**Background**

Drain-survey contractors and small water utilities need to see inside buried sewers without sending anyone in. We supply them from a dealer's catalogue and want a tethered pipe inspection crawler: a wheeled robot that carries a camera and lights along the pipe, driven from a cable reel at street level. Volume is 300 a year.

**Goals**

- Inspect pipes of 300 to 1,200 mm. Bring the camera to the pipe's centre in bores of 300 to 700 mm.
- Follow a joint round the wall any number of times, one turn in 15 s or less. Look back past square, at least 120° either way.
- Change camera height inside the pipe within 60 s, and hold it if power fails.
- At the cable's far end, drive at 15 m/min in pipes from 500 mm and 10 m/min in smaller ones, pulling 100 N of cable drag.
- Be set up on site for small or large pipes with hand tools in 10 minutes.

**Constraints**

- The reel is given: 48 V DC, 450 W, 120 m of 9 mm cable with two 2.5 mm² supply cores and two signal pairs. It ends in a keyed 24 mm six-pin plug.
- The crawler is hauled out by this cable if it sticks: 1,500 N at the plug.
- Either side's drive must bear 16 N·m at a wheel.
- IP68 in sewage, silt and grit. The hull must hold 1 bar of internal pressure.
- It is lowered down manhole shafts on a rope with the cable attached, and must survive a 100 mm drop onto its wheels.
- At most 25 kg and 900 mm long, ready for work.
- Works cost below €4,500 at this volume, tooling included.

# The design

**What the pipe and the cable ask for**

I design for 22 kg, which is 216 N. Cable drag of 100 N then needs a grip of 0.46. If the crawler lands from 100 mm on two wheels, with tyres of an assumed 100 N/mm, each wheel takes 11 × 9.81 + √(2 × 100,000 × 11 × 9.81 × 0.1) ≈ 1,580 N. Hauling a stuck crawler puts 1,500 N through the tail.

**Two wheel sets on one narrow hull**

1. *Wheels.* No single set suits both 300 and 1,200 mm. Lugged wheels, 135 mm across, stay on the machine, which is then 224 mm wide. For pipes from 500 mm, 220 mm tyres go on outboard and widen it to 392 mm. One M8 screw holds each large wheel, and a hexagon stud keeps the lugged wheel on when it comes off. Fixed large wheels lose: their section of 392 × 220 mm needs a bore of about 440 mm.

2. *Middle wheels.* These are 106 mm across and clear a flat floor, but stand 10 mm below the hull's belly. A low ridge under the middle axle therefore meets driven rubber before the belly can ground on it.

3. *Drive layout.* The hull is 112 mm wide over its covers. Two 42 mm gear motors, 116 mm long, would not fit across it, so they lie lengthwise, one forward and one aft. Each turns its middle axle through a 15:45 bevel pair. Spur gears and idlers, module 1.5 with 43 teeth, link the three axles at 129 mm pitch. Chains would do it too, but need tensioning in a sealed case.

4. *Drive torque.* Drag takes 100 N × 0.11 m / 2 = 5.5 N·m a side. The motor gives 3.5 × 3 = 10.5 N·m, about 9.5 after losses. At 16 N·m the gear teeth carry 16 / 0.03225 ≈ 500 N.

5. *Axle bearings.* The large tyre's centre lies 127 mm from the inner bearing, and the bearings are 23 mm apart. The outer one takes 127 / 23 = 5.5 times the wheel load, or 8.7 kN in the drop. A thin ball bearing of this outside diameter bears about 2.5 kN; the HK 2512 needle bearing bears 15 kN.

**Raising the eye to the pipe's centre**

6. *Scissor lift.* In a 700 mm pipe the centre lies 188 mm above the axles, and the folded camera 28 mm. The lift must rise 160 mm; 282 mm arms give 224 mm. A parallelogram of the same arms would also shift the camera 141 mm lengthwise. The scissor lifts straight up and folds onto the hull.

7. *Lift force.* Folded arms have the worst leverage: 50 N × 281 / 21 ≈ 670 N. The 2.2 N·m motor on a Tr 10 × 2 screw gives 2.2 × 2π / 0.002 × 0.18 ≈ 1,240 N, even dry and silted. Greased, the screw is 40% efficient, below the half at which it could run back, so it needs no brake. Its peak of 2,750 N goes through a double-row bearing into two M4 screws: 1,375 / 8.8 = 157 MPa. The controller lowers the current limit as the arms open, so that the lift pushes with 350 N at most. A hexagon in the screw's tip lets a dead lift be wound by hand.

**Turning without winding up the wires**

8. *Roll.* A cable loop would limit the turns. A 12-way slip ring at the hollow spindle does not. The 16 mm motor gives 0.3 × 3 = 0.9 N·m, about 0.8 after losses. A 2 kg head 20 mm off centre asks for 0.4. Its weight, some 80 mm ahead, puts about 65 N on the front 17 mm bearing.

9. *Tilt.* The same motor type drives 20:50 through two idlers, for about 0.6 N·m. The wires pass through a hollow trunnion, and a lug stops the head at ±135°.

10. *Knocks.* Both large gears slip, at 1.3 and 1 N·m. The gearheads then see 0.43 and 0.40 N·m, under the 0.45 they bear briefly.

**Keeping sewage out**

11. *Two gas spaces.* Hull and lifted housings each hold dry gas at 1 bar through a valve of their own. A pressure sensor watches the hull. On the lid, 0.1 N/mm² × 54 × 366 mm ≈ 2 kN spreads over 12 M4 screws. Cord seals close the covers; lip seals close axles, lift screw and spindle. A greased labyrinth keeps grit off the axle seals.

12. *Tail.* It hinges 60° upward so that the cable can rise while the crawler hangs. The plug pushes in over an O-ring, and two 4 mm dog-point screws take the pull. Each dog bends at about 750 N × 1.5 mm / 6.3 mm³ ≈ 180 MPa.

**Power and wiring**

13. With every load at its limit the crawler draws 9.3 A, and the cable drops 9.3 × 240 × 0.0175 / 2.5 ≈ 16 V. That leaves 32 V, so lift, lamps and camera run from converters and only the wheels slow down. A coiled cable follows the lift. Six LEDs take 39 W.

**Making 300 a year**

I plan no casting dies; whether they would pay back at this volume is still to be costed.

- Hull, covers, housings and camera body: aluminium 6061, milled or turned. Pockets have rounded corners for the cutter.
- Rails, arms and bail brackets: stainless 304, laser cut from flat plate.
- Axles: stainless 420, turned from bar that is bought quenched and tempered, then ground.
- Drive gears: 16MnCr5, hobbed and case-hardened. Fine gears: brass.
- Small tyres: NBR, moulded on their hubs.
- Bail and front guard: bent stainless rod.
- Bought: motors, bevel pairs, lead screw, bearings, seals, slip ring, zoom camera, large tyres, connectors, warning labels.

**Assembly and service**

1. Press gears and bearing rings onto the axles. Fit middle axles, motors, end axles, idlers and boards.
2. Build the lift drive on the lid and close the hull.
3. Fit scissors and rails, then the side covers, which the idler pins locate.
4. Mount upper housing and rear cap. Build the camera from the inside out and shut its cheeks last.
5. Fit tail, guard, bail and wheels. Fill with gas and test under water.

The tail comes off with the hull shut. The lift motor's lead has a loop, so that the lid can rise until a hand reaches its plug.

**Check against the brief**

- Pipes 300 to 1,200 mm: the small end is met, as the crawler on its lugged wheels needs about 252 mm. Light at 1,200 mm is to be tested.
- Camera centred, 300 to 700 mm: met, up to about 810 mm.
- Endless roll, 15 s a turn: met, 12 s. Tilt 120°: met, 135°.
- Lift in 60 s: met, 141 mm at 3.2 mm/s = 44 s. It holds unpowered.
- Speed: 28.8 and 17.7 m/min at 48 V. In proportion to 32 V, about 19 and 12. In a 300 mm pipe the lugged wheels roll on their outboard corners, at 59 mm radius, and barely reach 10. To be tested under load.
- Drag of 100 N: the motors suffice; grip on slime is to be tested, and if it slips the tyres need a softer tread.
- 16 N·m: missed on paper, because the gearhead sees 5.3 N·m against its rated 3.5. With losses it is 16 / (3 × 0.9) ≈ 5.9 N·m, so before release both drive motors need a gearhead of the same ratio rated for 7 N·m, since the 0.9 is a guess, with its room in the hull and the added mass checked. Each motor has 17 mm behind it, which the bend of its cable takes up, and the board bar astride its encoder lets the gearhead grow by only 1 mm before the bar must move too. The limit of 25 kg leaves 0.4 kg for the two. The model still has gearheads rated for 3.5 N·m.
- 1,500 N: to be tested, first at the dogs and at the two M5 screws that hold the plug's barrel.
- IP68, 1 bar and the drop: to be tested, once the buyer has named the depth and time for IP68.
- Sewage: bare aluminium corrodes against stainless steel, so it needs anodising, which isn't in the model yet.
- Lowering on a rope: not shown. Bail, eyes and brackets must be worked out for crawler and hanging cable, then proof-loaded.
- 48 V, 450 W: 446 W with every load at its limit; so thin a margin is to be measured, and the drives' current limit lowered if it is overrun.
- Length: met, 806 mm.
- Mass: to be weighed. Adding up the pieces gives an estimated 24.6 kg, more than I designed for and close to the limit. It raises the outer axle bearing's load in the drop to about 9.2 kN.
- Wheel change: four screws and one 6 mm key; to be timed.
- Cost: not costed; all pieces and assembly must be priced before release. Few moulds, bought drives and side covers that fit either side serve it.

Weak spots still open: the crawler hangs about 40° nose-up on its bail, so narrow shafts need a trial; if it jams, bail and stop must be changed to hang it steeper. Leaning on the stowed bail with more than about 43 N starts to bend it, so it must get a rest under its rear end. Pushed hard against a pipe's roof at its front end, the lift may bend its upper rails: they must become thicker, or the 350 N limit lower. It can also pinch hands, and that I do not accept: the controller runs the lift only while its button is held, and a yellow label bonded to each upper rail, beside the arms, tells the crew to press the reel's stop button before reaching in. The motor's current is no guard, as a dry screw takes 0.40 / 0.18 = 2.2 times that of a greased one with no hand there.

design.py (build123d, millimetres) builds the pieces and their assembly, and ends with product, the parts list, where each made piece names the folder of its shop programs. Its other words: bodies: what moves as one, the first standing still; joins: how the copies of a body hold; joints: a tree, each at 0 in the pose drawn; stops: copies that meet at the end of a range; loops: pins that close a linkage; couples: gears, screws, belts and cables; rolls: how it runs on the floor; cables: drawn only; order: each copy with the way it comes from, and how far; show: about six seconds of the product at work; along: threaded on before the wire is fixed; yearly: how many are made in a year; spec: the ratings, loads, sizes and flows of such a product; drives: what moves each axis; tools: tool points with their payload. Part 1 of 5:

FILE: design.py
"""Tethered six-wheel pipe inspection crawler with scissor lift and roll-and-tilt camera.

The crawler looks along -y; its left side is +x and its middle axle lies at y = 0.
"""

import functools
import math

from build123d import *


CUT = Mode.SUBTRACT
UP, DOWN, LEFT, RIGHT, FORE, AFT = (0, 0, 1), (0, 0, -1), (1, 0, 0), (-1, 0, 0), (0, -1, 0), (0, 1, 0)
SIDES = (1, -1)

# Metric screws: coarse pitch, tap drill, clearance hole, cap head, hexagon key
PITCH = {2: 0.4, 2.5: 0.45, 3: 0.5, 4: 0.7, 5: 0.8, 6: 1, 8: 1.25}
TAP_DRILL = {2: 1.6, 2.5: 2.05, 3: 2.5, 4: 3.3, 5: 4.2, 6: 5, 8: 6.8}
CLEARANCE = {2: 2.4, 2.5: 2.9, 3: 3.4, 4: 4.5, 5: 5.5, 6: 6.6, 8: 9}
CAP_HEAD = {2: 3.8, 2.5: 4.5, 3: 5.5, 4: 7, 5: 8.5, 6: 10, 8: 13}
HEX_KEY = {2: 1.5, 2.5: 2, 3: 2.5, 4: 3, 5: 4, 6: 5, 8: 6}
SUNK_HEAD = 2.24  # ISO 10642 head, in diameters
LEAD_IN, EDGE_BREAK = 0.5, 0.5
SPRING_WASHER = {4: (4.1, 7, 1.2), 5: (5.1, 8.8, 1.6)}  # DIN 7980
WASHER = {3: (3.2, 7, 0.5), 4: (4.3, 9, 0.8)}  # ISO 7089
END_FLOAT = 0.3  # of each axle, and of the camera head in its fork
FLAT_PLAY = 0.05  # a side, off each milled square and hexagon that goes into a broached hub
GROOVE = {2: (2.7, 1.5), 1.5: (2.1, 1.1)}  # O-ring cord: width and depth of its groove

# Running gear; heights in the hull count from the axles
TYRE_D, TYRE_W, TYRE_X, TYRE_BLOCKS, TREAD_DEPTH = 220, 76, 158, 56, 3
TYRE_WALL, TYRE_BEAD_T = 4, 7  # foam fills the rest
AXLE_Z = TYRE_D / 2
AXLE_PITCH = 129
IDLER_Y = AXLE_PITCH / 2
GEAR_Y = [k * IDLER_Y for k in range(-2, 3)]
AXLE_D, AXLE_SQUARE, AXLE_END, AXLE_COLLAR_D, AXLE_THREAD = 20, 13, 80.5, 25, 17
SEAL_RAMP = (1, 2.2)  # DIN 3760: every shaft rises to its lip seal's track by so much, over so long
RIM_SEAT_D, RIM_FLANGE_D, RIM_BEAD_W, RIM_FLANGE_T, RIM_BORE = 128, 140, 62, 3, 122
RIM_JOINT_X, RIM_WEB, RIM_SPOKES, RIM_SCREW_R = 178, 8, 6, 55.5
RIM_LUG_T, BEAD_SQUEEZE, BEAD_STRETCH = 7, 1, 0.5  # the rim grips the tyre by so much a side
LOCK_WASHER, BOSS_WASHER = (8.7, 16.6, 2), (8.4, 21, 4)
STUD_HEX, STUD_L, STUD_MALE, STUD_FEMALE = 13, 25, 14, 15  # M8 at both ends: it holds the lug wheel and takes the large wheel's screw
EXTENSION_SCREW_R, EXTENSION_PILOT, EXTENSION_FOOT, EXTENSION_BORE = 16.5, 18, 11, 16
LUG_D, LUG_W, LUG_COUNT, LUG_HUB_D = 135, 37, 24, 107
MIDDLE_D, MIDDLE_W, MIDDLE_X, MIDDLE_BLOCKS = 106, 27, 60, 14
MIDDLE_HUB_SEAT = [(43, 0), (43, 9), (28.5, 25), (28.5, MIDDLE_W)]  # the face that the rubber is bonded to
BOSS_X, BOSS_FLANGE, BOSS_NOSE_D, BOSS_LENGTH, BOSS_SCREW_R, HUB_WEB = 68, 7, 22, 13, 17, 4
HUB_X = BOSS_X + BOSS_FLANGE
EXTENSION_X = HUB_X + HUB_WEB
STUD_X = BOSS_X + BOSS_LENGTH + BOSS_WASHER[2]
EXTENSION_STEPS = (STUD_X + 0.5 - EXTENSION_X, STUD_X + STUD_L + 1 - EXTENSION_X)  # depths that clear washer and stud
SKIRT_BORE, SKIRT_L, SKIRT_GAP = 39, 5.5, 0.5  # the drive boss laps over the cover: a labyrinth, packed with grease, before each lip seal

# Hull
HULL_X, HULL_Y, HULL_Z, HULL_CHIN = 48, 188, 43, 6  # half width, half length, half height
ROOM_X, ROOM_Y, ROOM_FLOOR, ROOM_SILL, ROOM_CORNER = 24, 180, -38, -36, 8.5
GEAR_FLOOR_X, GEAR_ROOM_R, GEAR_SEAL_R, THIN_WALL = 37, 35, 38, 4
AXLE_BEARING = (25, 32, 12)  # needle bearing HK 2512, 15 kN static: the overhung large wheel puts 9 kN on it in a drop of 100 mm
CUP_SEAT_D = AXLE_BEARING[1] - 0.05  # R7, the seat of a drawn cup in light metal
AXLE_RING, RING_PRESS, OUTER_RING_X = (AXLE_D, AXLE_BEARING[0], 12.5), 0.01, 47  # its hard inner ring, on a k5 journal
THRUST_WASHER = (26, 44, 1.5)  # ISO 6525: one on each side of its gear locates the axle
AXLE_SEAL = (AXLE_D, 30, 7)
HULL_SHOULDER_D, BEARING_BOSS_D = 29, 46
GEAR_MODULE, GEAR_TEETH, GEAR_W, GEAR_BORE, GEAR_PRESS = 1.5, 43, 6, 21, 0.03
GEAR_X = (GEAR_FLOOR_X + HULL_X - GEAR_W) / 2
GEAR_FACE_X = GEAR_FLOOR_X + THRUST_WASHER[2] + END_FLOAT / 2
GEAR_HOLES, GEAR_HOLE_D, GEAR_HOLE_R = 6, 15, 19.5
AXLE_GEAR_HUB, AXLE_GEAR_HOLES, AXLE_GEAR_HOLE_D, AXLE_GEAR_HOLE_R = 40, 12, 7, 24.5
KEY_W, KEY_L, KEY_DEPTH, KEY_HUB_DEPTH, KEY_Z, KEYWAY_CORNER = 6, 7.5, 3.5, 2.8, 5.5, 2  # DIN 6885 B, cut to lie within the gear's thrust faces
IDLER_PIN_D, IDLER_PIN_L, IDLER_PIN_X, IDLER_BORE = 10, 26, 26, 14
DOWEL_DEPTH, DOWEL_SLOT_W = 4.4, IDLER_PIN_D + 0.04  # the idler pins dowel each cover: one in a hole, one in a slot along the line between them
DOWEL_SLOT = [(IDLER_Y + s * 0.5, 0) for s in SIDES]
IDLER_BUSH_BORE = 10.1  # it closes to 10.06 in its gear
BEVEL_MODULE, PINION_TEETH, BEVEL_TEETH, BEVEL_FACE, BEVEL_SHIFT = 1.5, 15, 45, 10, 0.35
BEVEL_HUB_R, BEVEL_SET_Z, BEVEL_SEAT_X = 14, 18, 12  # its set screw counts from the apex; the axle ends in it
PINION_BEARING = (15, 28, 7)  # 6902: it takes the tooth forces off the gearhead
DRIVE_SHAFT_D, DRIVE_SHAFT_FLAT = 10, 4
MOTOR_X, MOTOR_Y, MOTOR_D, MOTOR_L, MOTOR_BOSS, MOTOR_SCREW_R = 2, -47, 42, 116, 25, 17.5
BRACKET_T, BRACKET_SCREW_Z, BOARD_Z = 10, 18.5, 26
BAR_Y, BAR_Z, BAR_W, BAR_ARCH_D = -158, 8, 8, 33
BRACKET_Y, SILL_Y = MOTOR_Y + BRACKET_T / 2, -MOTOR_Y - BRACKET_T
BOARD_W, BOARD_L, BOARD_T, BOARD_HOLE_X = 46, 126, 1.6, 10
BOARD_HOLE_Y, BOARD_Y = (BRACKET_Y - BAR_Y) / 2, (BRACKET_Y + BAR_Y) / 2
COVER_SCREWS = [(t * y, s * 35.5) for t in SIDES for y in (IDLER_Y / 2, 1.5 * IDLER_Y, 168) for s in SIDES]  # between the gears
COVER_T, COVER_Y, COVER_BOSS_D, COVER_BOSS_H, COVER_LIP = 8, 182, 44, AXLE_BEARING[2] + AXLE_SEAL[2], 4
COVER_STEP_H = BOSS_X - SKIRT_L - SKIRT_GAP - HULL_X
PAD_Y, PAD_W, PAD_Z, PAD_H, PAD_SCREW_Z = 67, 18, (14, 40), 3, (21, 33)
LID_X, LID_T, LID_FLOOR, TROUGH_X, LID_SEAL = 44, 9, 4, 26, 3
LID_SCREWS = [(s * 32, t * y) for t in SIDES for y in (24, 96, 168) for s in SIDES]
RESISTOR, RESISTOR_HOLE, RESISTOR_HEAD = (21, 16, 5), 3.6, 5.3  # TO-247
RESISTOR_AT = (70, -27)  # a brake resistor lies on each side wall, on heat-conducting paste
HULL_VALVE_Z = -26  # the hull holds its own gas; this valve in its front wall is in reach with the lift down

# Scissor lift
ARM_L, ARM_W, ARM_T, PIN_D, BUSH_D = 282, 16, 5, 8, 10
ARM_BELLY, ARM_BOSS = 18, 11  # an arm is deepest at its middle pin, where it is bent most
PIN_WASHER, PIVOT_WASHER = (5.3, 15, 1), (5.3, 12, 1)
PIVOT_Y, LOWER_Z, FOLDED = 125, 62, 21
UPPER_Z = LOWER_Z + FOLDED
FOLD_ANGLE = math.degrees(math.asin(FOLDED / ARM_L))
SLIDER_Y = PIVOT_Y - ARM_L * math.cos(math.radians(FOLD_ANGLE))
CROSS_Y, CROSS_Z = (PIVOT_Y + SLIDER_Y) / 2, LOWER_Z + FOLDED / 2
SLOT_FRONT, SLOT_REAR, SLOT_W, RAISED_Y = -166, -14, 10.1, -15
LIFT_TRAVEL = RAISED_Y - SLIDER_Y  # of the crosshead; it raises the camera by 224
RAIL_X, RAIL_T, RAIL_SEAM_Z, RAIL_TOP_Z = 44, 4, 72, 95
LOWER_RAIL_Y, UPPER_RAIL_Y = (-184, 168), (-188, 147)
RAIL_SCREW_Z = HULL_Z + LID_T / 2
RAIL_CAP_Y, RAIL_BUTTON_Y = (-160, -142, 142, 160), (-15, 40)
RAIL_HOLE_Y, RAIL_HOLE_Z, RAIL_HOLE_D = (-44, 81), 50, 4
UPPER_SCREW_Y, UPPER_SCREW_Z = (-179, 5, 139), 88.5
WARNING_LABEL, WARNING_Y = (60, 18, 0.5), 46  # on each upper rail, behind its slot and above the stowed bail
BUSH_L, BUSH_FLANGE, SIDE_PLAY = 5.5, 1, 0.1
OUTER_ARM_X = RAIL_X - BUSH_FLANGE - SIDE_PLAY - ARM_T
INNER_ARM_X = OUTER_ARM_X - BUSH_FLANGE - SIDE_PLAY - ARM_T
PIN_END_X = RAIL_X - BUSH_FLANGE + BUSH_L + SIDE_PLAY
PIN_HEAD, CENTRE_PIN_HEAD, PIN_PRESS = (13, 2), (11, 1), 0.04
ROLLER_BORE = 8.05
CROSSHEAD_FLAT, NUT_D, NUT_FLANGE, NUT_SCREW_X = 8, 16, 4, 11.5
SCREW_D, SCREW_LEAD, SCREW_END_Y, SCREW_TAIL, SCREW_KEY = 10, 2, -172, 9, 4  # Tr 10 x 2
NUT_WIPER = (SCREW_D, 14, 2)  # one in each end of the nut keeps grit out and grease in
FINE_PITCH, LOCK_NUT = 0.75, (SCREW_D, 16, 5)  # thread, flats and height
HOOD_Y, HOOD_L, HOOD_X, HOOD_BELOW, HOOD_ABOVE = 7, 139, 25.9, 15, 16
HOOD_SCREWS = [(s * 18, y) for y in (29, 80, 134) for s in SIDES]
HOOD_WALL_Y, HOOD_WALL_T, HOOD_CABLE_Y, GROMMET_D = 27, 3, 133, 14
LIFT_BEARING = (10, 26, 12)  # 3000: two rows in angular contact take the thrust both ways
LIFT_SEAL = (12, 22, 7)  # it passes clear over the thread
CARRIER_T = HOOD_Y - RAISED_Y - CROSSHEAD_FLAT  # its face stops the crosshead
CARRIER_SPIGOT, CARRIER_SCREW_X, CARRIER_SEAT = 5, 18.5, 8.5
SILT_SLOT = (26, 3)  # what the wiper sweeps along drops through it, short of the seal
LIFT_MOTOR_D, LIFT_MOTOR_L, LIFT_MOTOR_SCREW_R = 26, 86, 9

# Upper housing; heights count from the seat of the black cover
DECK_Z = 208
HOUSING_X, HOUSING_FRONT, HOUSING_REAR = RAIL_X, -190, 148
CROWN_X, CROWN_H, CROWN_SLOPE, CROWN_BLEND = 33.5, 6, 30, 12
FLANGE_T, BELLY_X, BELLY_Z, FOOT_Z = 6.6, 29, -18.5, -36
TRAY_X, TRAY_Y, TRAY_FLOOR, TRAY_SEAL = 26, (-172, 131), -16, 3
TOP_COVER_X, TOP_COVER_Y, TOP_SCREW_SEAT, TOP_SCREW_BORE = 42.5, (-180, 138), 3.4, 9
TOP_SEAT_Y = (TOP_COVER_Y[0] - 0.2, TOP_COVER_Y[1] + 0.2)
TOP_SCREWS = [(s * 35, -166 + 95 * k) for k in range(4) for s in SIDES]
CAMERA_BOARD_Y, CAMERA_BOARD_Z, CAMERA_BOARD_W, CAMERA_BOARD_L = -20, -10, 50, 150
CAMERA_BOARD_HOLES = [(s * 21, t * 55) for s in SIDES for t in SIDES]
WIRE_WAY_Z, SLEEVE_D = -11, 9
CAP_X, CAP_L, CAP_BOTTOM, CAP_SCREW_SEAT = 43.5, 24, -39, 15
CAP_SCREWS = [(s * 29, 0.5) for s in SIDES]
CAP_ROOM_X, CAP_ROOM_Z, CAP_ROOM_Y = 38, (-28, -9), 4
VALVE_Y, REAR_Z, REAR_PLATE_T = 11, -18.5, 5
REAR_CAMERA_X, REAR_CAMERA_D, REAR_LAMP_X, SOCKET_X = 18, 16, (-11, 0), -29
REAR_PLATE_SCREWS = [(-12, -2.8), (12, -2.8), (-30, -34.5), (0, -34.5), (30, -34.5)]

# Lamp housing and camera; heights count from the roll axis
CAMERA_Z = 138
LAMP_OUTLINE = [(CROWN_X, 76, CROWN_BLEND), (54, 62), (65, 46), (65, -30), (53, -42)]
LAMP_ROOM = [(23, 64), (51.5, 38), (51.5, -28), (45, -34.5)]
LAMP_BODY_T, LAMP_WALL, LAMP_PLATE_T, LAMP_SEAL = 23, 7, 9, 2.5
LAMPS = [(s * x, z) for x, z in ((23.5, 54), (52, 31.5), (52, -26)) for s in SIDES]
LAMP_D, LAMP_DEPTH = 18, 7.5
LED_D, LED_T, LENS_SEAT, LAMP_WIRE_D, LAMP_WIRE_OFFSET = 16, 1.6, 4, 3.5, 6  # the lens sits on a ledge, clear of the solder joints
LAMP_SCREWS = [(0, 71.3)] + [(s * x, z) for x, z in ((42, 59), (59.5, 4), (59.5, -14)) for s in SIDES]
LAMP_MOUNT = [(s * 22, z) for z in (44, 57) for s in SIDES]
NOTCH_Z, NOTCH_W, NOTCH_X, LAMP_BEVEL = (-23, -5, 13, 31), 8.5, 57, 16
PRY_Z, PRY_W, PRY_X, PRY_DEPTH = (-13, 21), 4, 62, 2
BARREL_D, BARREL_FLAT, BASE_L, BASE_BOSS_D, BASE_SEAL_D = 90, 38, 40, 67, 70
BASE_SCREW_R, BASE_DOWEL_X, MOTOR_PLATE_T = 26, -40.5, 2
ROLL_BEARING = (17, 26, 5)  # 6803
ROLL_SEAL = (20, 30, 7)
FINE_MODULE, SMALL_TEETH, ROLL_TEETH, TILT_TEETH, TILT_IDLER_TEETH, FINE_W = 0.6, 20, 60, 50, 30, 5
# A nut draws the greased flange of a hub onto each large gear, against a disc spring. Tilt slips at 1 N m and roll at 1.3, under the 0.45 N m that a gearhead bears briefly.
CLUTCH_SEAT, CLUTCH_FLANGE_D, CLUTCH_FLANGE_T, CLUTCH_GEAR_W, CLUTCH_SQUEEZE = 17, 25, 1.5, 4, 0.5
TILT_SPRING, ROLL_SPRING = (25, 12.2, 0.7, 1.6), (28, 14.2, 0.8, 1.8)  # DIN 2093 C, with free height: 540 and 680 N as fitted
TILT_SHIM = (12, 18, 0.5)  # DIN 988
ROLL_MOTOR_X = FINE_MODULE * (SMALL_TEETH + ROLL_TEETH) / 2
TILT_IDLER_Y = [FINE_MODULE * (TILT_TEETH + k * TILT_IDLER_TEETH) / 2 for k in (1, 3)]
TILT_MOTOR_Y = TILT_IDLER_Y[1] + FINE_MODULE * (TILT_IDLER_TEETH + SMALL_TEETH) / 2
SMALL_MOTOR_D, SMALL_MOTOR_L, SMALL_MOTOR_SCREW, PINION_SEAT, PINION_SET = 16, 38, 5.5, 2.5, 7.2
SPINDLE_FLANGE_D, SPINDLE_FLANGE_T, SPINDLE_SCREW_R, SPINDLE_HEX, SPINDLE_BORE = 40, 4, 15.5, 12, 8.5
SPINDLE_SHOULDER, SPINDLE_JOURNAL, SPINDLE_NUT_Z = 9, 43, 58  # from the flange
SPINDLE_NUT = (11, 14, 2)  # thread, flats and height
ROLL_GEAR_Z = SPINDLE_NUT_Z - CLUTCH_FLANGE_T - CLUTCH_GEAR_W
ROLL_SPRING_Z, ROLL_PLATE_BORE = ROLL_GEAR_Z - ROLL_SPRING[3] + CLUTCH_SQUEEZE, ROLL_SPRING[0] + 1
SLIP_RING_SCREW, ROLL_LEAD_X, ROLL_LEAD_Z, ROLL_LEAD_D = 6.5, 22.5, 11, 5
ROLL_PLATE_RIM, ROLL_PLATE_POST, ROLL_POST_Z, SLIP_PLATE_T, SLIP_RING_FLANGE, SLIP_RING_L = 7, 11.5, 27, 2, 2, 26
ROTOR_D, ROTOR_L = 6, 5.5  # a soft sleeve turns the slip ring's rotor and spares it the spindle's run-out
BASE_BOSS_L = LAMP_PLATE_T - 0.1  # short, so that its screws draw the base onto the lamp plate
PLATE_Y = HOUSING_FRONT - LAMP_BODY_T
BASE_Y = PLATE_Y - LAMP_PLATE_T
FORK_Y = BASE_Y - BASE_L - 1
FORK_REAR, FORK_BRIDGE, FORK_FRONT, FORK_GAP, FORK_X = 82, 46, -35, 26, 41
TILT_Y = FORK_Y - FORK_REAR
FORK_FACET, FORK_NOSE = 14, 18
CHEEK_T, CHEEK_EDGE, CHEEK_SCREW_SEAT = 7, 5, 3.5
CHEEK_SCREWS = [(y, s * z) for y, z in ((-21, 16), (28, 18.5), (68, 18.5)) for s in SIDES]
CHEEK_FLOOR_X, CHEEK_SEAL, CHEEK_HOLLOW, CHEEK_ROOM_W, FORK_WIRE_Y = 35, 2.3, 5, 23, 70.5
CHEEK_GROOVE = (2.2, 1.2)  # the lamps' wires are bedded in it, under the gears
HEAD_PLUG, HEAD_PLUG_Y = (12, 14, 6), 36  # the slip ring's leads end in it, in the right cheek
CHEEK_LAMP_X, CHEEK_LAMP_Z, SMALL_LAMP_D, SMALL_LAMP_L = 36, 7, 7, 7
FORK_SCREWS = [(s * 35, t * 16.5) for s in SIDES for t in SIDES]  # they blank the threads for accessories
TILT_BEARING = (12, 21, 5)  # 6801
TRUNNION_HEX, TRUNNION_BORE, TRUNNION_MOUTH = 10, 6, 6.8
TRUNNION_SEAT, TRUNNION_SEAT_L, SEAT_RECESS = 12, 0.6, (14.6, 0.75)  # the collar squeezes a 1 mm O-ring into the shell by 25%
TRUNNION_COLLAR, TRUNNION_GROOVE, TRUNNION_GLAND = 16.85, 14.4, 17  # the turning O-ring is squeezed by 13%
TRUNNION_NUT, THREAD_RUN_OUT = (9, 14, 2), 1.3  # thread, flats and height
TILT_GEAR_X = CHEEK_FLOOR_X + TILT_SHIM[2] + TILT_SPRING[3] - CLUTCH_SQUEEZE
TILT_NUT_X = TILT_GEAR_X + CLUTCH_GEAR_W + CLUTCH_FLANGE_T
TILT_SWING, TILT_STOP_Y, TILT_STOP_R, TILT_STOP_T, TILT_PIN_D = 135, 15, 16.3, 3, 4
SHELL_R, SHELL_X, SHELL_JOINT, SHELL_FINS, FIN_PITCH, FIN_GROOVE, FIN_DEPTH = 41, 25, 20, 6, 7, 3, 2.5
SHELL_ROOM, SHELL_DEPTH, SHELL_SEAL = (42, 44), 47, 2  # the zoom camera passes 3.2 clear of the trunnions
LEAD_BAY, LEAD_BAY_DEPTH = (38, 22), 53  # it takes the camera's plug and the spare loop of its lead
TRUNNION_NUT_Z = (SHELL_ROOM[0] / 2 - SHELL_X, TILT_NUT_X - SHELL_X)
NOSE_FRONT, NOSE_HALF, NOSE_FLOOR, NOSE_SCREW_Z, NOSE_SCREW_SEAT = 36, 22.5, 28, 29.5, 23.5
BROW_RUN = math.sqrt(SHELL_R**2 - SHELL_JOINT**2) - NOSE_HALF  # the brows slope at 45 degrees
BROW_LAMP, BROW_LAMP_X = (17, 14, 3), 14
BROW_WIRE, BROW_WIRE_D = (10, 2), 2.5
WINDOW, BEZEL_OPENING, BEZEL_T = (46, 27, 2), (42, 23), 2
WINDOW_SEAT = WINDOW[2] + 0.1  # an O-ring holds the glass against the bezel
BEZEL_SCREWS = [(s * 13, t * 17.5) for s in SIDES for t in SIDES]
MODULE_SIZE, MODULE_SCREW_X = (31, 39, 52), 13
MODULE_SOCKET, MODULE_PLUG, MODULE_PLUG_X = (4.5, 9, 3), (5, 7, 1.8), 1.5  # on its back, with the mouth to the left

# The mouths of the boards' sockets, from the middle of each board
SOCKETS = {
    "Power board": {"supply": (0, 46), "signals": (16, 46), "brake": (16, 21), "upper housing": (-14.5, 46), "lift motor": (0.5, 5), "link": (0, -46)},
    "Drive board": {"link": (0, 46), "left motor": (9, -46), "right motor": (-9, -46)},
    "Camera board": {"hull": (-10, 74), "rear": (10, 74), "lamps": (-16.5, -74), "slip ring": (0, -74), "roll motor": (16.5, -74)},
}

# Tail, bail and wire guard
TAIL_Y, TAIL_SWING, TAIL_NOSE, TAIL_HALF = 214, 60, 16, 8
TAIL_BASE_T, TAIL_FORK_X, TAIL_CHEEK_X, TAIL_FORK_Z, TAIL_PIN_D = 10, 40, 28, 14, 10
TAIL_PIN_NECK, TAIL_PIN_HEAD, PLUNGER_TRAVEL = 6, 1, 4
TAIL_LEAD_D, PENETRATOR_ROOM = 6, (16, 6)
TAIL_FORK_SCREWS = [(s * 34, t * 7) for s in SIDES for t in SIDES]
TAIL_ARM_END, TAIL_CHANNEL = 56, 4
TAIL_ARM_SCREWS, BARREL_SCREWS = [(31, 22.5), (51, 22.5)], [(47, 10), (47, -10)]
PLUNGER_X, PLUNGER_Z = 20, TAIL_FORK_Z
SOCKET_D, SOCKET_Y, SOCKET_L, SOCKET_SCREW_SEAT = 40, 38, 53, 11
# The tether's plug is pushed straight in by its boot, over the keyed nose and the O-ring of the socket; two dog-point screws in its groove take the pull
SOCKET_INSERT, SOCKET_SHOULDER, SOCKET_FLOOR, SOCKET_MOUTH = TAIL_ARM_END - SOCKET_Y, 27, 29, 46  # from the barrel's front end
INSERT_D, INSERT_NOSE_D, INSERT_SEAL, INSERT_KEY, INSERT_END, INSERT_FLAT = 16, 12, 32, 35, 40, 4.5
PLUG_D, PLUG_GROOVE_D, PLUG_DOG = 24, 18, (4, 3)
PLUG_SCREW_Z = 36
GLAND = (-19, 25)
COIL_FOOT, COIL_R, COIL_PITCH, COIL_TURNS = (-39, 262, 88), 13.5, 6.2, 11.5  # the lift draws it out to four times its length
GUARD_SCREWS = [(-41, 21), (-41, 35)]
BAIL_X, BAIL_Y, BAIL_Z, BAIL_D, BAIL_SWING = 66.5, -102, 69, 8, 130
BAIL_KINK_Y, BAIL_DROP, BAIL_SLOPE, BAIL_END_Y, BAIL_KINK_R, BAIL_END_R, BAIL_START = 205, 50, 28, 412, 24, 50, 32
BAIL_END_X = 60
BAIL_BLEND, BAIL_BLEND_L = 15, 23  # each eye tapers into the rod at this angle
BAIL_BRACKET_T, BAIL_STOP_Y, BAIL_STOP_D, BAIL_BUSH_HEAD = 6, -11.5, 5, 3
BAIL_PLAY = 0.5  # on both sides of each eye: it takes up what the bent and welded bail strays in width
BAIL_BUSH_L = BAIL_D + 2 * BAIL_PLAY
BRACKET_RELIEF = 0.3  # each bail bracket seats on its pad alone, and stands so far off the cover
WIRE_D, WIRE_Z, WIRE_ROOT_X, WIRE_X, WIRE_BEND_R = 6, -25, 34, 63, 9
WIRE_ROOT_Y, WIRE_KINK_Y, WIRE_SPLAY, WIRE_FRONT_Y, WIRE_SET_Y = -173, -208, 40, -387, -180  # the guard leads the camera at every tilt
WIRE_HOLE_D = CLEARANCE[WIRE_D]  # ISO 273 medium
WIRE_HOLE_Z = WIRE_Z - (WIRE_HOLE_D - WIRE_D) / 2  # a set screw presses each leg against the crown of its hole


# ---------------------------------------------------------------- sketches and features


def across_x(x):
    """Sketch plane in (y, z); extrusions go toward +x."""
    return Plane.YZ.offset(x)


def across_y(y):
    """Sketch plane in (x, z); extrusions go toward -y."""
    return Plane.XZ.offset(-y)


def across_z(z):
    return Plane.XY.offset(z)


def facing(point, way, across=None):
    """A place at point whose z runs along way."""
    return Plane(point, across or (AFT if abs(way[0]) == 1 else LEFT), way).location


def outline(*corners):
    """A closed outline through (x, y), or (x, y, radius) where the corner is rounded."""
    with BuildSketch() as sketch:
        Polygon(*[c[:2] for c in corners], align=None)
        for c in corners:
            if len(c) == 3 and c[2]:
                fillet(sketch.vertices().sort_by_distance((*c[:2], 0))[0], c[2])
    return sketch.sketch


def mirrored(half):
    """The corners of an outline that is symmetric about x = 0, from those of its +x half."""
    return [*half, *[(-c[0], *c[1:]) for c in reversed(half)]]


def rect(x0, x1, y0, y1, radius=0):
    return outline((x0, y0, radius), (x1, y0, radius), (x1, y1, radius), (x0, y1, radius))


def discs(diameter, spots=((0, 0),)):
    with BuildSketch() as sketch:
        with Locations(*spots):
            Circle(diameter / 2)
    return sketch.sketch


def slot(a, b, width):
    with BuildSketch() as sketch:
        with Locations(((a[0] + b[0]) / 2, (a[1] + b[1]) / 2)):
            SlotCenterToCenter(math.dist(a, b), width, rotation=math.degrees(math.atan2(b[1] - a[1], b[0] - a[0])))
    return sketch.sketch


def hexagon(across_flats):
    with BuildSketch() as sketch:
        RegularPolygon(across_flats / 2, 6, major_radius=False)
    return sketch.sketch


def grown(sketch, amount):
    return Sketch([Face(sketch.face().outer_wire().offset_2d(amount))])


def circle_of(radius, count, start=45):
    return [(radius * math.cos(a), radius * math.sin(a)) for a in (math.radians(start + 360 * k / count) for k in range(count))]


def on_x(x, spots):
    return [(x, y, z) for y, z in spots]


def on_y(y, spots):
    return [(x, y, z) for x, z in spots]


def on_z(z, spots):
    return [(x, y, z) for x, y in spots]


def turned(*profile, mode=Mode.ADD):
    """Revolves a section of (radius, z) about z."""
    revolve(Plane.XZ * outline(*profile), Axis.Z, mode=mode)


def holes(points, way, diameter, depth, lead_in=0):
    """Holes into the face that looks along way."""
    with Locations(*[facing(p, way) for p in points]):
        Cylinder(diameter / 2, depth, align=(Align.CENTER, Align.CENTER, Align.MAX), mode=CUT)
        if lead_in:
            Cone(diameter / 2, diameter / 2 + lead_in, lead_in, align=(Align.CENTER, Align.CENTER, Align.MAX), mode=CUT)


def pointed(points, way, diameter, depth):
    """Blind holes that end in the point of a 118 degree drill."""
    holes(points, way, diameter, depth)
    with Locations(*[facing(p, way) * Pos(0, 0, -depth) for p in points]):
        Cone(0, diameter / 2, 0.3 * diameter, align=(Align.CENTER, Align.CENTER, Align.MAX), mode=CUT)


def tapped(points, way, size, depth):
    """Blind threads, drilled two pitches deeper."""
    holes(points, way, size, depth)
    holes(points, way, TAP_DRILL[size], depth + 2 * PITCH[size])


def reamed(points, way, diameter, depth, lead_in=0):
    """Blind pin holes, drilled a little deeper than the reamer goes."""
    holes(points, way, diameter, depth, lead_in)
    holes(points, way, diameter - 0.15, depth + 0.6)


def countersunk(points, way, size, depth):
    holes(points, way, CLEARANCE[size], depth, (SUNK_HEAD * size - CLEARANCE[size]) / 2)


def counterbored(points, way, size, depth, seat, diameter=None):
    holes(points, way, CLEARANCE[size], depth)
    holes(points, way, diameter or CAP_HEAD[size] + 0.5, seat)


def seal_groove(plane, path, cord, way=-1):
    """The groove of an O-ring that lies along the rim of path."""
    width, depth = GROOVE[cord]
    extrude(plane * (grown(path, width / 2) - grown(path, -width / 2)), way * depth, dir=plane.z_dir, mode=CUT)


def flank(module, teeth, shift, backlash):
    """(radius, half angle of the tooth) from root to tip of a 20 degree involute."""
    pitch, pressure = module * teeth / 2, math.radians(20)
    base, root, tip = pitch * math.cos(pressure), pitch - (1.25 - shift) * module, pitch + (1 + shift) * module
    involute = lambda angle: math.tan(angle) - angle
    half = (module * (math.pi / 2 + 2 * shift * math.tan(pressure)) - backlash) / (2 * pitch) + involute(pressure)
    low = root + 0.25 * module
    points = [(r, half - involute(math.acos(min(base / r, 1)))) for r in (low + (tip - low) * k / 4 for k in range(5))]
    return [(root, points[0][1] + 0.2 * module / root), *points]


@functools.cache
def gear_outline(module, teeth, backlash):
    """Spur teeth; one tooth is centred on +x."""
    side, step = flank(module, teeth, 0, backlash), 2 * math.pi / teeth
    at = lambda r, a: (r * math.cos(a), r * math.sin(a))
    edges = []
    for k in range(teeth):
        rising, falling = [at(r, k * step - a) for r, a in side], [at(r, k * step + a) for r, a in reversed(side)]
        edges += [Edge.make_line(*rising[:2]), Edge.make_three_point_arc(*rising[1::2]), Edge.make_three_point_arc(rising[-1], at(side[-1][0], k * step), falling[0])]
        edges += [Edge.make_three_point_arc(*falling[::2]), Edge.make_line(*falling[-2:]), Edge.make_line(falling[-1], at(side[0][0], (k + 1) * step - side[0][1]))]
    return Face(Wire(edges))


@functools.cache
def gear_case(radius):
    """The waisted outline round the five gears of one side."""
    with BuildSketch() as sketch:
        with Locations(*[(y, 0) for y in GEAR_Y]):
            Circle(radius)
        fillet([v for v in sketch.vertices() if abs(v.Y) > 1], GEAR_SEAL_R + 10 - radius)
    return sketch.sketch


def gear_recess(*ribs):
    """The gear case less the bosses of axles and idlers, and ribs that carry screws."""
    with BuildSketch() as sketch:
        add(gear_case(GEAR_ROOM_R - 0.5))
        add([discs(BEARING_BOSS_D, [(y, 0) for y in GEAR_Y[::2]]), discs(20, [(y, 0) for y in GEAR_Y[1::2]])], mode=CUT)
        for rib in ribs:
            add(slot(*rib, 14), mode=CUT)
        fillet([v for v in sketch.vertices() if is_corner(sketch.edges(), v)], 5.5)
    return sketch.sketch


def is_corner(edges, vertex):
    ways = [e % end for e in edges for end in (0, 1) if (e @ end - Vector(vertex)).length < 1e-4]
    return abs(ways[0].dot(ways[1])) < 0.999


def lid_seal_path():
    return rect(-ROOM_X - LID_SEAL, ROOM_X + LID_SEAL, -ROOM_Y - LID_SEAL, ROOM_Y + LID_SEAL, ROOM_CORNER + LID_SEAL)


def hood_seal_path():
    return rect(-23, 23, HOOD_Y + 4, HOOD_Y + HOOD_L - 2.5, 5)


def tray_outline(more=0):
    return rect(-TRAY_X - more, TRAY_X + more, TRAY_Y[0] - more, TRAY_Y[1] + more, 6.5 + more)


def cap_room(more=0):
    return rect(-CAP_ROOM_X - more, CAP_ROOM_X + more, CAP_ROOM_Z[0] - more, CAP_ROOM_Z[1] + more, 4.5 + more)


def lamp_room():
    return outline(*mirrored([(*c, 6.5) for c in LAMP_ROOM]))


def lamp_mount_path():
    return rect(-29, 29, 38, 67.5, 5)


def cheek_room():
    with BuildSketch() as sketch:
        Circle(17)
        add(slot((0, 0), (FORK_WIRE_Y - 6.5, 0), CHEEK_ROOM_W))
        add(rect(-23, 0, -10, 10, 3.5))  # for the wires of the small lamps
        fillet([v for v in sketch.vertices() if abs(math.hypot(v.X, v.Y) - 17) < 0.01 and abs(v.Y) > 1], 5)
    return sketch.sketch


def shell_room(more=0):
    return rect(-SHELL_ROOM[0] / 2 - more, SHELL_ROOM[0] / 2 + more, -SHELL_ROOM[1] / 2 - more, SHELL_ROOM[1] / 2 + more, 5.5 + more)


def window_outline(more=0):
    return rect(-WINDOW[0] / 2 - more, WINDOW[0] / 2 + more, -WINDOW[1] / 2 - more, WINDOW[1] / 2 + more, 5 + more)


def crown(half_width, bottom, chin=0, blend=0):
    """The section that black cover, upper housing and rear cap share."""
    edge = CROWN_H - (half_width - CROWN_X) * math.tan(math.radians(CROWN_SLOPE))
    foot = [(half_width, bottom + chin), (half_width - chin, bottom)] if chin else [(half_width, bottom)]
    return outline(*mirrored([(CROWN_X, CROWN_H, blend), (half_width, edge), *foot]))


# ---------------------------------------------------------------- hull and wheel drives


def make_hull():
    ribs = [((s * BRACKET_Y, t * BRACKET_SCREW_Z), (s * y, t * z)) for s in SIDES for t in SIDES for y, z in ((BRACKET_Y, HULL_Z), (-22, 38))]
    recess = gear_recess(*ribs, *[((-s * AXLE_PITCH, 0), (s * (2 * BAR_Y + AXLE_PITCH), 2 * BAR_Z)) for s in SIDES])
    with BuildPart() as hull:
        extrude(across_x(-HULL_X) * outline(*mirrored([(HULL_Y, HULL_Z), (HULL_Y, HULL_CHIN - HULL_Z), (HULL_Y - HULL_CHIN, -HULL_Z)])), 2 * HULL_X)
        extrude(across_z(ROOM_SILL) * rect(-ROOM_X, ROOM_X, -ROOM_Y, ROOM_Y, ROOM_CORNER), 2 * HULL_Z, mode=CUT)
        for bay in ((-ROOM_Y, -SILL_Y), (SILL_Y, ROOM_Y)):  # floor and sill set each motor bracket, and so the bevel mesh
            extrude(across_z(ROOM_FLOOR) * rect(-ROOM_X, ROOM_X, *bay, ROOM_CORNER), ROOM_SILL - ROOM_FLOOR, mode=CUT)
        seal_groove(across_z(HULL_Z), lid_seal_path(), 2)
        tapped(on_z(HULL_Z, LID_SCREWS), UP, 4, 8.5)
        for s in SIDES:
            way, floor = (s, 0, 0), s * GEAR_FLOOR_X
            extrude(across_x(floor) * gear_case(GEAR_ROOM_R), s * HULL_X, mode=CUT)
            extrude(across_x(s * (ROOM_X + THIN_WALL)) * recess, s * HULL_X, dir=LEFT, mode=CUT)
            seal_groove(across_x(s * HULL_X), gear_case(GEAR_SEAL_R), 2, -s)
            axles = on_x(floor, [(y, 0) for y in GEAR_Y[::2]])
            holes(axles, way, CUP_SEAT_D, AXLE_BEARING[2], LEAD_IN)
            holes(axles, way, HULL_SHOULDER_D, GEAR_FLOOR_X - ROOM_X)
            idlers = on_x(floor, [(y, 0) for y in GEAR_Y[1::2]])
            holes(idlers, way, IDLER_PIN_D, GEAR_FLOOR_X - IDLER_PIN_X, LEAD_IN)
            holes(idlers, way, 6, GEAR_FLOOR_X - ROOM_X)  # lets the air out behind the pin
            tapped(on_x(s * HULL_X, COVER_SCREWS), way, 4, 9.5)
            countersunk(on_x(floor, [(t * BRACKET_Y, u * BRACKET_SCREW_Z) for t in SIDES for u in SIDES]), way, 4, GEAR_FLOOR_X - ROOM_X)
            countersunk(on_x(floor, [(t * BAR_Y, BAR_Z) for t in SIDES]), way, 3, GEAR_FLOOR_X - ROOM_X)
            holes([(s * (ROOM_X + THIN_WALL), *RESISTOR_AT)], way, CLEARANCE[3], THIN_WALL)
            pointed([(s * WIRE_ROOT_X, -HULL_Y, WIRE_HOLE_Z)], FORE, WIRE_HOLE_D, HULL_Y + WIRE_ROOT_Y)
            holes([(s * WIRE_ROOT_X, WIRE_SET_Y, -HULL_Z)], DOWN, 4, HULL_Z + WIRE_Z)
        holes([(0, -HULL_Y, HULL_VALVE_Z)], FORE, 10, HULL_Y - ROOM_Y)  # M10 x 1 for the fill valve
        holes([(0, HULL_Y, 0)], AFT, 10, HULL_Y - ROOM_Y)  # M10 x 1 for the tether's penetrator
        holes(on_y(HULL_Y, [GLAND]), AFT, 12, 14)  # M12 x 1.5 for the lift cable's gland
        tapped(on_y(HULL_Y, TAIL_FORK_SCREWS), AFT, 5, 11.5)
        tapped(on_y(HULL_Y, GUARD_SCREWS), AFT, 4, 9.5)
    return hull.part


def make_side_cover():
    lip, notch = HULL_Z + COVER_LIP, 5.5
    top = [(125, HULL_Z, 3.5), (125, lip)]
    for y in RAIL_CAP_Y[2:]:  # notches for the heads of the rail screws
        top += [(y - notch, lip), (y - notch, HULL_Z, 3.5), (y + notch, HULL_Z, 3.5), (y + notch, lip)]
    with BuildPart() as cover:
        extrude(outline(*mirrored([*top, (COVER_Y, lip), (COVER_Y, HULL_CHIN - HULL_Z), (COVER_Y - HULL_CHIN, -HULL_Z)])), COVER_T)
        axles = [(y, 0) for y in GEAR_Y[::2]]
        extrude(discs(COVER_BOSS_D, axles), COVER_STEP_H)
        extrude(discs(SKIRT_BORE - 2 * SKIRT_GAP, axles), COVER_BOSS_H)
        for s in SIDES:  # pads for the bail bracket; the cover fits either side
            extrude(rect(s * PAD_Y - PAD_W / 2, s * PAD_Y + PAD_W / 2, *PAD_Z, 3.5), COVER_T + PAD_H)
        extrude(gear_recess(*[((y, 0), (y, HULL_Z)) for y in GEAR_Y[1::2]]), COVER_T - THIN_WALL, dir=UP, mode=CUT)
        holes(on_z(0, axles), DOWN, CUP_SEAT_D, AXLE_BEARING[2], LEAD_IN)
        holes(on_z(COVER_BOSS_H, axles), UP, AXLE_SEAL[1], AXLE_SEAL[2], LEAD_IN)
        reamed([(-IDLER_Y, 0, 0)], DOWN, IDLER_PIN_D, DOWEL_DEPTH, LEAD_IN)
        extrude(slot(*DOWEL_SLOT, DOWEL_SLOT_W), DOWEL_DEPTH, mode=CUT)
        extrude(slot(*DOWEL_SLOT, DOWEL_SLOT_W + 2 * LEAD_IN), LEAD_IN, taper=45, mode=CUT)
        countersunk(on_z(COVER_T, COVER_SCREWS), UP, 4, COVER_T)
        tapped(on_z(COVER_T + PAD_H, [(s * PAD_Y, z) for s in SIDES for z in PAD_SCREW_Z]), UP, 4, 8.1)
    return cover.part


def make_hull_lid():
    with BuildPart() as lid:
        extrude(rect(-LID_X, LID_X, -HULL_Y, HULL_Y), LID_T)
        extrude(across_z(LID_FLOOR) * rect(-TROUGH_X, TROUGH_X, -HULL_Y, HULL_Y), LID_T, mode=CUT)
        seal_groove(across_z(LID_FLOOR), hood_seal_path(), 1.5)
        countersunk(on_z(LID_T, LID_SCREWS), UP, 4, LID_T)
        holes(on_z(LID_FLOOR, HOOD_SCREWS), UP, CLEARANCE[4], LID_FLOOR)
        holes([(0, HOOD_CABLE_Y, LID_FLOOR)], UP, GROMMET_D, LID_FLOOR, LEAD_IN)
        for s in SIDES:
            tapped(on_x(s * LID_X, [(y, LID_T / 2) for y in RAIL_CAP_Y]), (s, 0, 0), 5, 9.7)
            tapped(on_x(s * LID_X, [(y, LID_T / 2) for y in RAIL_BUTTON_Y]), (s, 0, 0), 4, 7.5)
    return lid.part


def make_motor_bracket():
    """Its feet stand on the hull's floor, against the sill; a motor's cable passes between them."""
    half, foot = ROOM_X - 0.05, ROOM_X - ROOM_CORNER - LEAD_IN
    with BuildPart() as bracket:
        extrude(outline(*mirrored([(7, -28, 4.5), (7, ROOM_FLOOR), (foot, ROOM_FLOOR), (foot, ROOM_SILL + 2, 4.5), (half, -ROOM_X, 1), (half, BOARD_Z, 1)])), BRACKET_T)
        holes([(MOTOR_X, 0, BRACKET_T)], UP, MOTOR_BOSS, BRACKET_T, LEAD_IN)
        holes([(MOTOR_X, 0, 0)], DOWN, *PINION_BEARING[1:], 0.3)
        holes(on_z(BRACKET_T, [(MOTOR_X + x, y) for x, y in circle_of(MOTOR_SCREW_R, 4)]), UP, CLEARANCE[4], BRACKET_T)
        for s in SIDES:
            tapped(on_x(s * half, [(t * BRACKET_SCREW_Z, BRACKET_T / 2) for t in SIDES]), (s, 0, 0), 4, 8.5)
        tapped([(s * BOARD_HOLE_X, BOARD_Z, BRACKET_T / 2) for s in SIDES], AFT, 3, 5.2)
    return bracket.part


def make_board_bar():
    """It stands on the hull's floor, astride a drive motor's encoder; its origin lies at the height of the axles."""
    half, arch = ROOM_X - 0.05, BAR_ARCH_D / 2
    with BuildPart() as bar:
        extrude(across_y(BAR_W / 2) * outline(*mirrored([(arch + 4, ROOM_FLOOR), (half, 0), (half, BOARD_Z)])), BAR_W)
        extrude(across_y(BAR_W / 2) * slot((0, 0), (0, ROOM_FLOOR), BAR_ARCH_D), BAR_W, mode=CUT)
        tapped([(s * BOARD_HOLE_X, 0, BOARD_Z) for s in SIDES], UP, 3, 5.2)
        for s in SIDES:
            tapped([(s * half, 0, BAR_Z)], (s, 0, 0), 3, 5.8)
    return bar.part


def axle(inner_end):
    """From the collar's inner face outward: gear seat, journal, seal track, ramp and wheel square, each smaller than the last."""
    r, shoulder, end, journal = AXLE_D / 2, BOSS_X - GEAR_FLOOR_X, AXLE_END - GEAR_FLOOR_X, -AXLE_RING[2]
    neck, collar, keyway = r - SEAL_RAMP[0], GEAR_FACE_X - GEAR_FLOOR_X, KEY_L / 2 + KEYWAY_CORNER
    seat, seat_end = (GEAR_BORE + GEAR_PRESS) / 2, OUTER_RING_X - GEAR_FLOOR_X
    tight, track = r + RING_PRESS / 2, seat_end + AXLE_RING[2]
    flats = discs(2 * AXLE_D) - rect(*[s * (AXLE_SQUARE / 2 - FLAT_PLAY) for s in (-1, 1, -1, 1)])
    with BuildPart() as shaft:
        turned((0, journal), (tight - 0.8, journal), (tight, journal + 0.8), (tight, 0), (AXLE_COLLAR_D / 2, 0), (AXLE_COLLAR_D / 2, collar), (seat, collar),
               (seat, seat_end - LEAD_IN), (tight, seat_end), (tight, track - LEAD_IN), (r, track),
               (r, shoulder - SEAL_RAMP[1]), (neck, shoulder), (neck, end - 0.8), (neck - 0.8, end), (0, end))
        extrude(across_z(shoulder) * flats, end, mode=CUT)
        if inner_end < journal:
            turned((0, inner_end), (neck - 0.8, inner_end), (neck, inner_end + 0.8), (neck, journal), (0, journal))
            extrude(across_z(journal) * flats, inner_end, mode=CUT)
        extrude(across_x(GEAR_BORE / 2 - KEY_DEPTH) * rect(-KEY_W / 2, KEY_W / 2, KEY_Z - keyway, KEY_Z + keyway, KEYWAY_CORNER), AXLE_D, mode=CUT)
        tapped([(0, 0, end)], UP, 8, AXLE_THREAD)
    return shaft.part


def make_end_axle():
    return axle(-AXLE_RING[2])


def make_middle_axle():
    return axle(BEVEL_SEAT_X - GEAR_FLOOR_X)


def make_axle_gear():
    """It is keyed, and pressed home on the axle's collar; both faces of its hub run on thrust washers."""
    face = GEAR_FACE_X - GEAR_X
    with BuildPart() as gear:
        extrude(gear_outline(GEAR_MODULE, GEAR_TEETH, 0.12), GEAR_W)
        extrude(across_z(face) * discs(AXLE_GEAR_HUB), GEAR_W - 2 * face)
        extrude(discs(AXLE_COLLAR_D), OUTER_RING_X - GEAR_X)  # it stops the outer bearing's inner ring
        holes([(0, 0, face)], DOWN, GEAR_BORE, HULL_X, LEAD_IN)
        extrude(across_z(face) * rect(0, GEAR_BORE / 2 + KEY_HUB_DEPTH, -KEY_W / 2, KEY_W / 2), HULL_X, mode=CUT)
        holes(on_z(GEAR_W, circle_of(AXLE_GEAR_HOLE_R, AXLE_GEAR_HOLES, 180 / AXLE_GEAR_HOLES)), UP, AXLE_GEAR_HOLE_D, GEAR_W)
    return gear.part

def make_idler_gear():
    with BuildPart() as gear:
        extrude(gear_outline(GEAR_MODULE, GEAR_TEETH, 0.12), GEAR_W)
        holes([(0, 0, 0)], DOWN, IDLER_BORE, GEAR_W, LEAD_IN)
        holes(on_z(GEAR_W, circle_of(GEAR_HOLE_R, GEAR_HOLES, 30)), UP, GEAR_HOLE_D, GEAR_W)
    return gear.part


def make_idler_bush():
    bore, r, flange, end = IDLER_BUSH_BORE / 2, IDLER_BORE / 2 + 0.02, GEAR_X - GEAR_FLOOR_X - 0.1, HULL_X - GEAR_X - 0.1
    with BuildPart() as bush:
        turned((bore, -flange), (9, -flange), (9, 0), (r, 0), (r, end - LEAD_IN), (r - LEAD_IN, end), (bore, end))
    return bush.part


# ---------------------------------------------------------------- wheels


def make_drive_boss():
    r = BOSS_NOSE_D / 2 - 0.025
    with BuildPart() as boss:
        turned((0, 0), (SKIRT_BORE / 2, 0), (SKIRT_BORE / 2, -SKIRT_L), (COVER_BOSS_D / 2, -SKIRT_L), (COVER_BOSS_D / 2, BOSS_FLANGE),
               (r, BOSS_FLANGE), (r, BOSS_LENGTH - LEAD_IN), (r - LEAD_IN, BOSS_LENGTH), (0, BOSS_LENGTH))
        extrude(rect(*[s * AXLE_SQUARE / 2 for s in (-1, 1, -1, 1)]), BOSS_LENGTH, mode=CUT)
        holes(on_z(BOSS_FLANGE, circle_of(BOSS_SCREW_R, 4)), UP, 4, BOSS_FLANGE)
    return boss.part


def make_lug_hub():
    r = LUG_HUB_D / 2
    with BuildPart() as hub:
        turned((0, 0), (r, 0), (r, LUG_W), (r - 2.5, LUG_W), (r - 2.5, HUB_WEB, 1), (0, HUB_WEB))
        holes([(0, 0, HUB_WEB)], UP, BOSS_NOSE_D, HUB_WEB)
        holes(on_z(HUB_WEB, circle_of(BOSS_SCREW_R, 4)), UP, CLEARANCE[4], HUB_WEB)
        holes(on_z(HUB_WEB, circle_of(36, 8, 0)), UP, 22, HUB_WEB)  # silt drains through these
    return hub.part


def make_lug_tyre():
    r, seat, ring = LUG_D / 2, LUG_HUB_D / 2, 7
    with BuildPart() as lug:
        extrude(Plane.XZ * outline((seat + 1, ring - 1), (r - 0.4, ring - 1), (r - 0.4, 21, 22), (seat + 5.5, LUG_W - 1), (seat + 1, LUG_W - 1)), 4.75, both=True)
        fillet([e for e in lug.edges() if abs(e.center().Y) > 4.7 and e.center().X > seat + 6 and e.center().Z > ring], 2.5)
    with BuildPart() as tyre:
        turned((seat, 0), (r, 0), (r, ring, 1), (seat + 6, ring), (seat + 6, 22, 20), (seat + 3, LUG_W), (seat, LUG_W))
        with PolarLocations(0, LUG_COUNT):
            add(lug.part)
    return tyre.part


def make_middle_hub():
    web = HUB_X - MIDDLE_X
    with BuildPart() as hub:
        turned(*MIDDLE_HUB_SEAT, (25.5, MIDDLE_W), (25.5, web + HUB_WEB, 1), (BOSS_NOSE_D / 2, web + HUB_WEB), (BOSS_NOSE_D / 2, web), (31, web), (39, 7), (39, 0))
        holes(on_z(web + HUB_WEB, circle_of(BOSS_SCREW_R, 4)), UP, CLEARANCE[4], HUB_WEB)
    return hub.part


def make_middle_tyre():
    r = MIDDLE_D / 2
    with BuildPart() as tread:
        with BuildSketch():
            with PolarLocations(0, MIDDLE_BLOCKS):  # pointed, dimpled blocks with a rib between each two
                add(outline((34.5, -1), (45, -8.2), (49, -5.5), (r + 1, -5.5), (r + 1, 5.5), (49, 5.5), (45, 8.2), (34.5, 1)) - slot((44, 0), (46, 0), 3))
            with PolarLocations(0, MIDDLE_BLOCKS, 180 / MIDDLE_BLOCKS):
                add(outline((47.5, -0.8), (49, -2.4), (r + 1, -2.4), (r + 1, 2.4), (49, 2.4), (47.5, 0.8)))
        extrude(amount=MIDDLE_W)
        turned((45, 0), (r, 0), (r, 13, 10), (35, MIDDLE_W - 0.5), (31, MIDDLE_W - 0.5), (45, 10), mode=Mode.INTERSECT)
    with BuildPart() as tyre:
        turned(*MIDDLE_HUB_SEAT, (32.5, MIDDLE_W), (r - 3.5, 11, 8), (r - 3.5, 0))
        add(tread.part)
    return tyre.part


def make_wheel_extension():
    length, pilot = RIM_JOINT_X - EXTENSION_X, EXTENSION_PILOT / 2 - 0.025
    washer, stud = EXTENSION_STEPS
    with BuildPart() as extension:
        turned((4.5, stud), (EXTENSION_BORE / 2, stud), (EXTENSION_BORE / 2, washer), (BOSS_NOSE_D / 2, washer), (BOSS_NOSE_D / 2, 0),
               (23, 0), (23, EXTENSION_FOOT), (12, EXTENSION_FOOT, 2), (12, length - 9, 2), (23, length - 9), (23, length),
               (pilot, length), (pilot, length + RIM_WEB - 1), (pilot - LEAD_IN, length + RIM_WEB - LEAD_IN), (4.5, length + RIM_WEB - LEAD_IN))
        pointed(on_z(0, circle_of(BOSS_SCREW_R, 4)), DOWN, 7.2, 5)  # the small wheel's screw heads drive it
        holes(on_z(length, circle_of(EXTENSION_SCREW_R, 4)), UP, 5, 9)
    return extension.part


def make_inner_rim():
    seat, end = RIM_SEAT_D / 2, TYRE_X - RIM_BEAD_W / 2 - RIM_JOINT_X
    with BuildPart() as rim:
        turned((50, 0), (RIM_BORE / 2, 0), (RIM_BORE / 2, 1.5), (seat, 1.5), (seat, end), (RIM_FLANGE_D / 2, end), (RIM_FLANGE_D / 2, end - RIM_FLANGE_T),
               (seat - 2, end - RIM_FLANGE_T), (seat - 2, -RIM_LUG_T, 1), (50, -RIM_LUG_T))
        screws = circle_of(RIM_SCREW_R, RIM_SPOKES, 30)
        with BuildSketch() as scallops:  # they leave a lug for each screw
            Circle(RIM_BORE / 2 - 1.5)
            add(discs(12, screws), mode=CUT)
            fillet([v for v in scallops.vertices() if is_corner(scallops.edges(), v)], 5.5)
        extrude(amount=-RIM_LUG_T, mode=CUT)
        holes(on_z(0, screws), UP, 5, RIM_LUG_T)
    return rim.part


def make_outer_rim():
    seat, bead, pilot = RIM_SEAT_D / 2, TYRE_X + RIM_BEAD_W / 2 - RIM_JOINT_X, RIM_BORE / 2 - 0.03
    with BuildPart() as rim:
        turned((0, 0), (pilot, 0), (pilot, 1.6), (seat, 1.6), (seat, bead), (RIM_FLANGE_D / 2, bead), (RIM_FLANGE_D / 2, bead + RIM_FLANGE_T, 1),
               (RIM_BORE / 2, bead + RIM_FLANGE_T), (RIM_BORE / 2, RIM_WEB, 1), (0, RIM_WEB))
        with BuildSketch() as windows:
            Circle(RIM_BORE / 2 - 5)
            Circle(25, mode=CUT)
            with PolarLocations(0, RIM_SPOKES, 30):
                add(outline((0, -3.5), (44, -3.5), (RIM_BORE / 2, -9), (RIM_BORE / 2, 9), (44, 3.5), (0, 3.5)), mode=CUT)
            fillet(windows.vertices(), 4.5)
        extrude(amount=RIM_WEB, mode=CUT)
        holes([(0, 0, RIM_WEB)], UP, EXTENSION_PILOT, RIM_WEB)
        holes(on_z(RIM_WEB, circle_of(RIM_SCREW_R, RIM_SPOKES, 30) + circle_of(EXTENSION_SCREW_R, 4)), UP, CLEARANCE[5], RIM_WEB)
    return rim.part


# ---------------------------------------------------------------- scissor lift


def make_lower_rail():
    with BuildPart() as rail:
        extrude(rect(*LOWER_RAIL_Y, HULL_Z - LOWER_Z, RAIL_SEAM_Z - LOWER_Z, 2), RAIL_T)
        extrude(slot((SLOT_FRONT, 0), (SLOT_REAR, 0), SLOT_W), RAIL_T, mode=CUT)
        holes([(PIVOT_Y, 0, RAIL_T)], UP, BUSH_D, RAIL_T)
        holes([(y, RAIL_SCREW_Z - LOWER_Z, RAIL_T) for y in RAIL_CAP_Y], UP, CLEARANCE[5], RAIL_T)
        holes([(y, RAIL_SCREW_Z - LOWER_Z, RAIL_T) for y in RAIL_BUTTON_Y], UP, CLEARANCE[4], RAIL_T)
        holes([(y, RAIL_HOLE_Z - LOWER_Z, RAIL_T) for y in RAIL_HOLE_Y], UP, RAIL_HOLE_D, RAIL_T)
    return rail.part
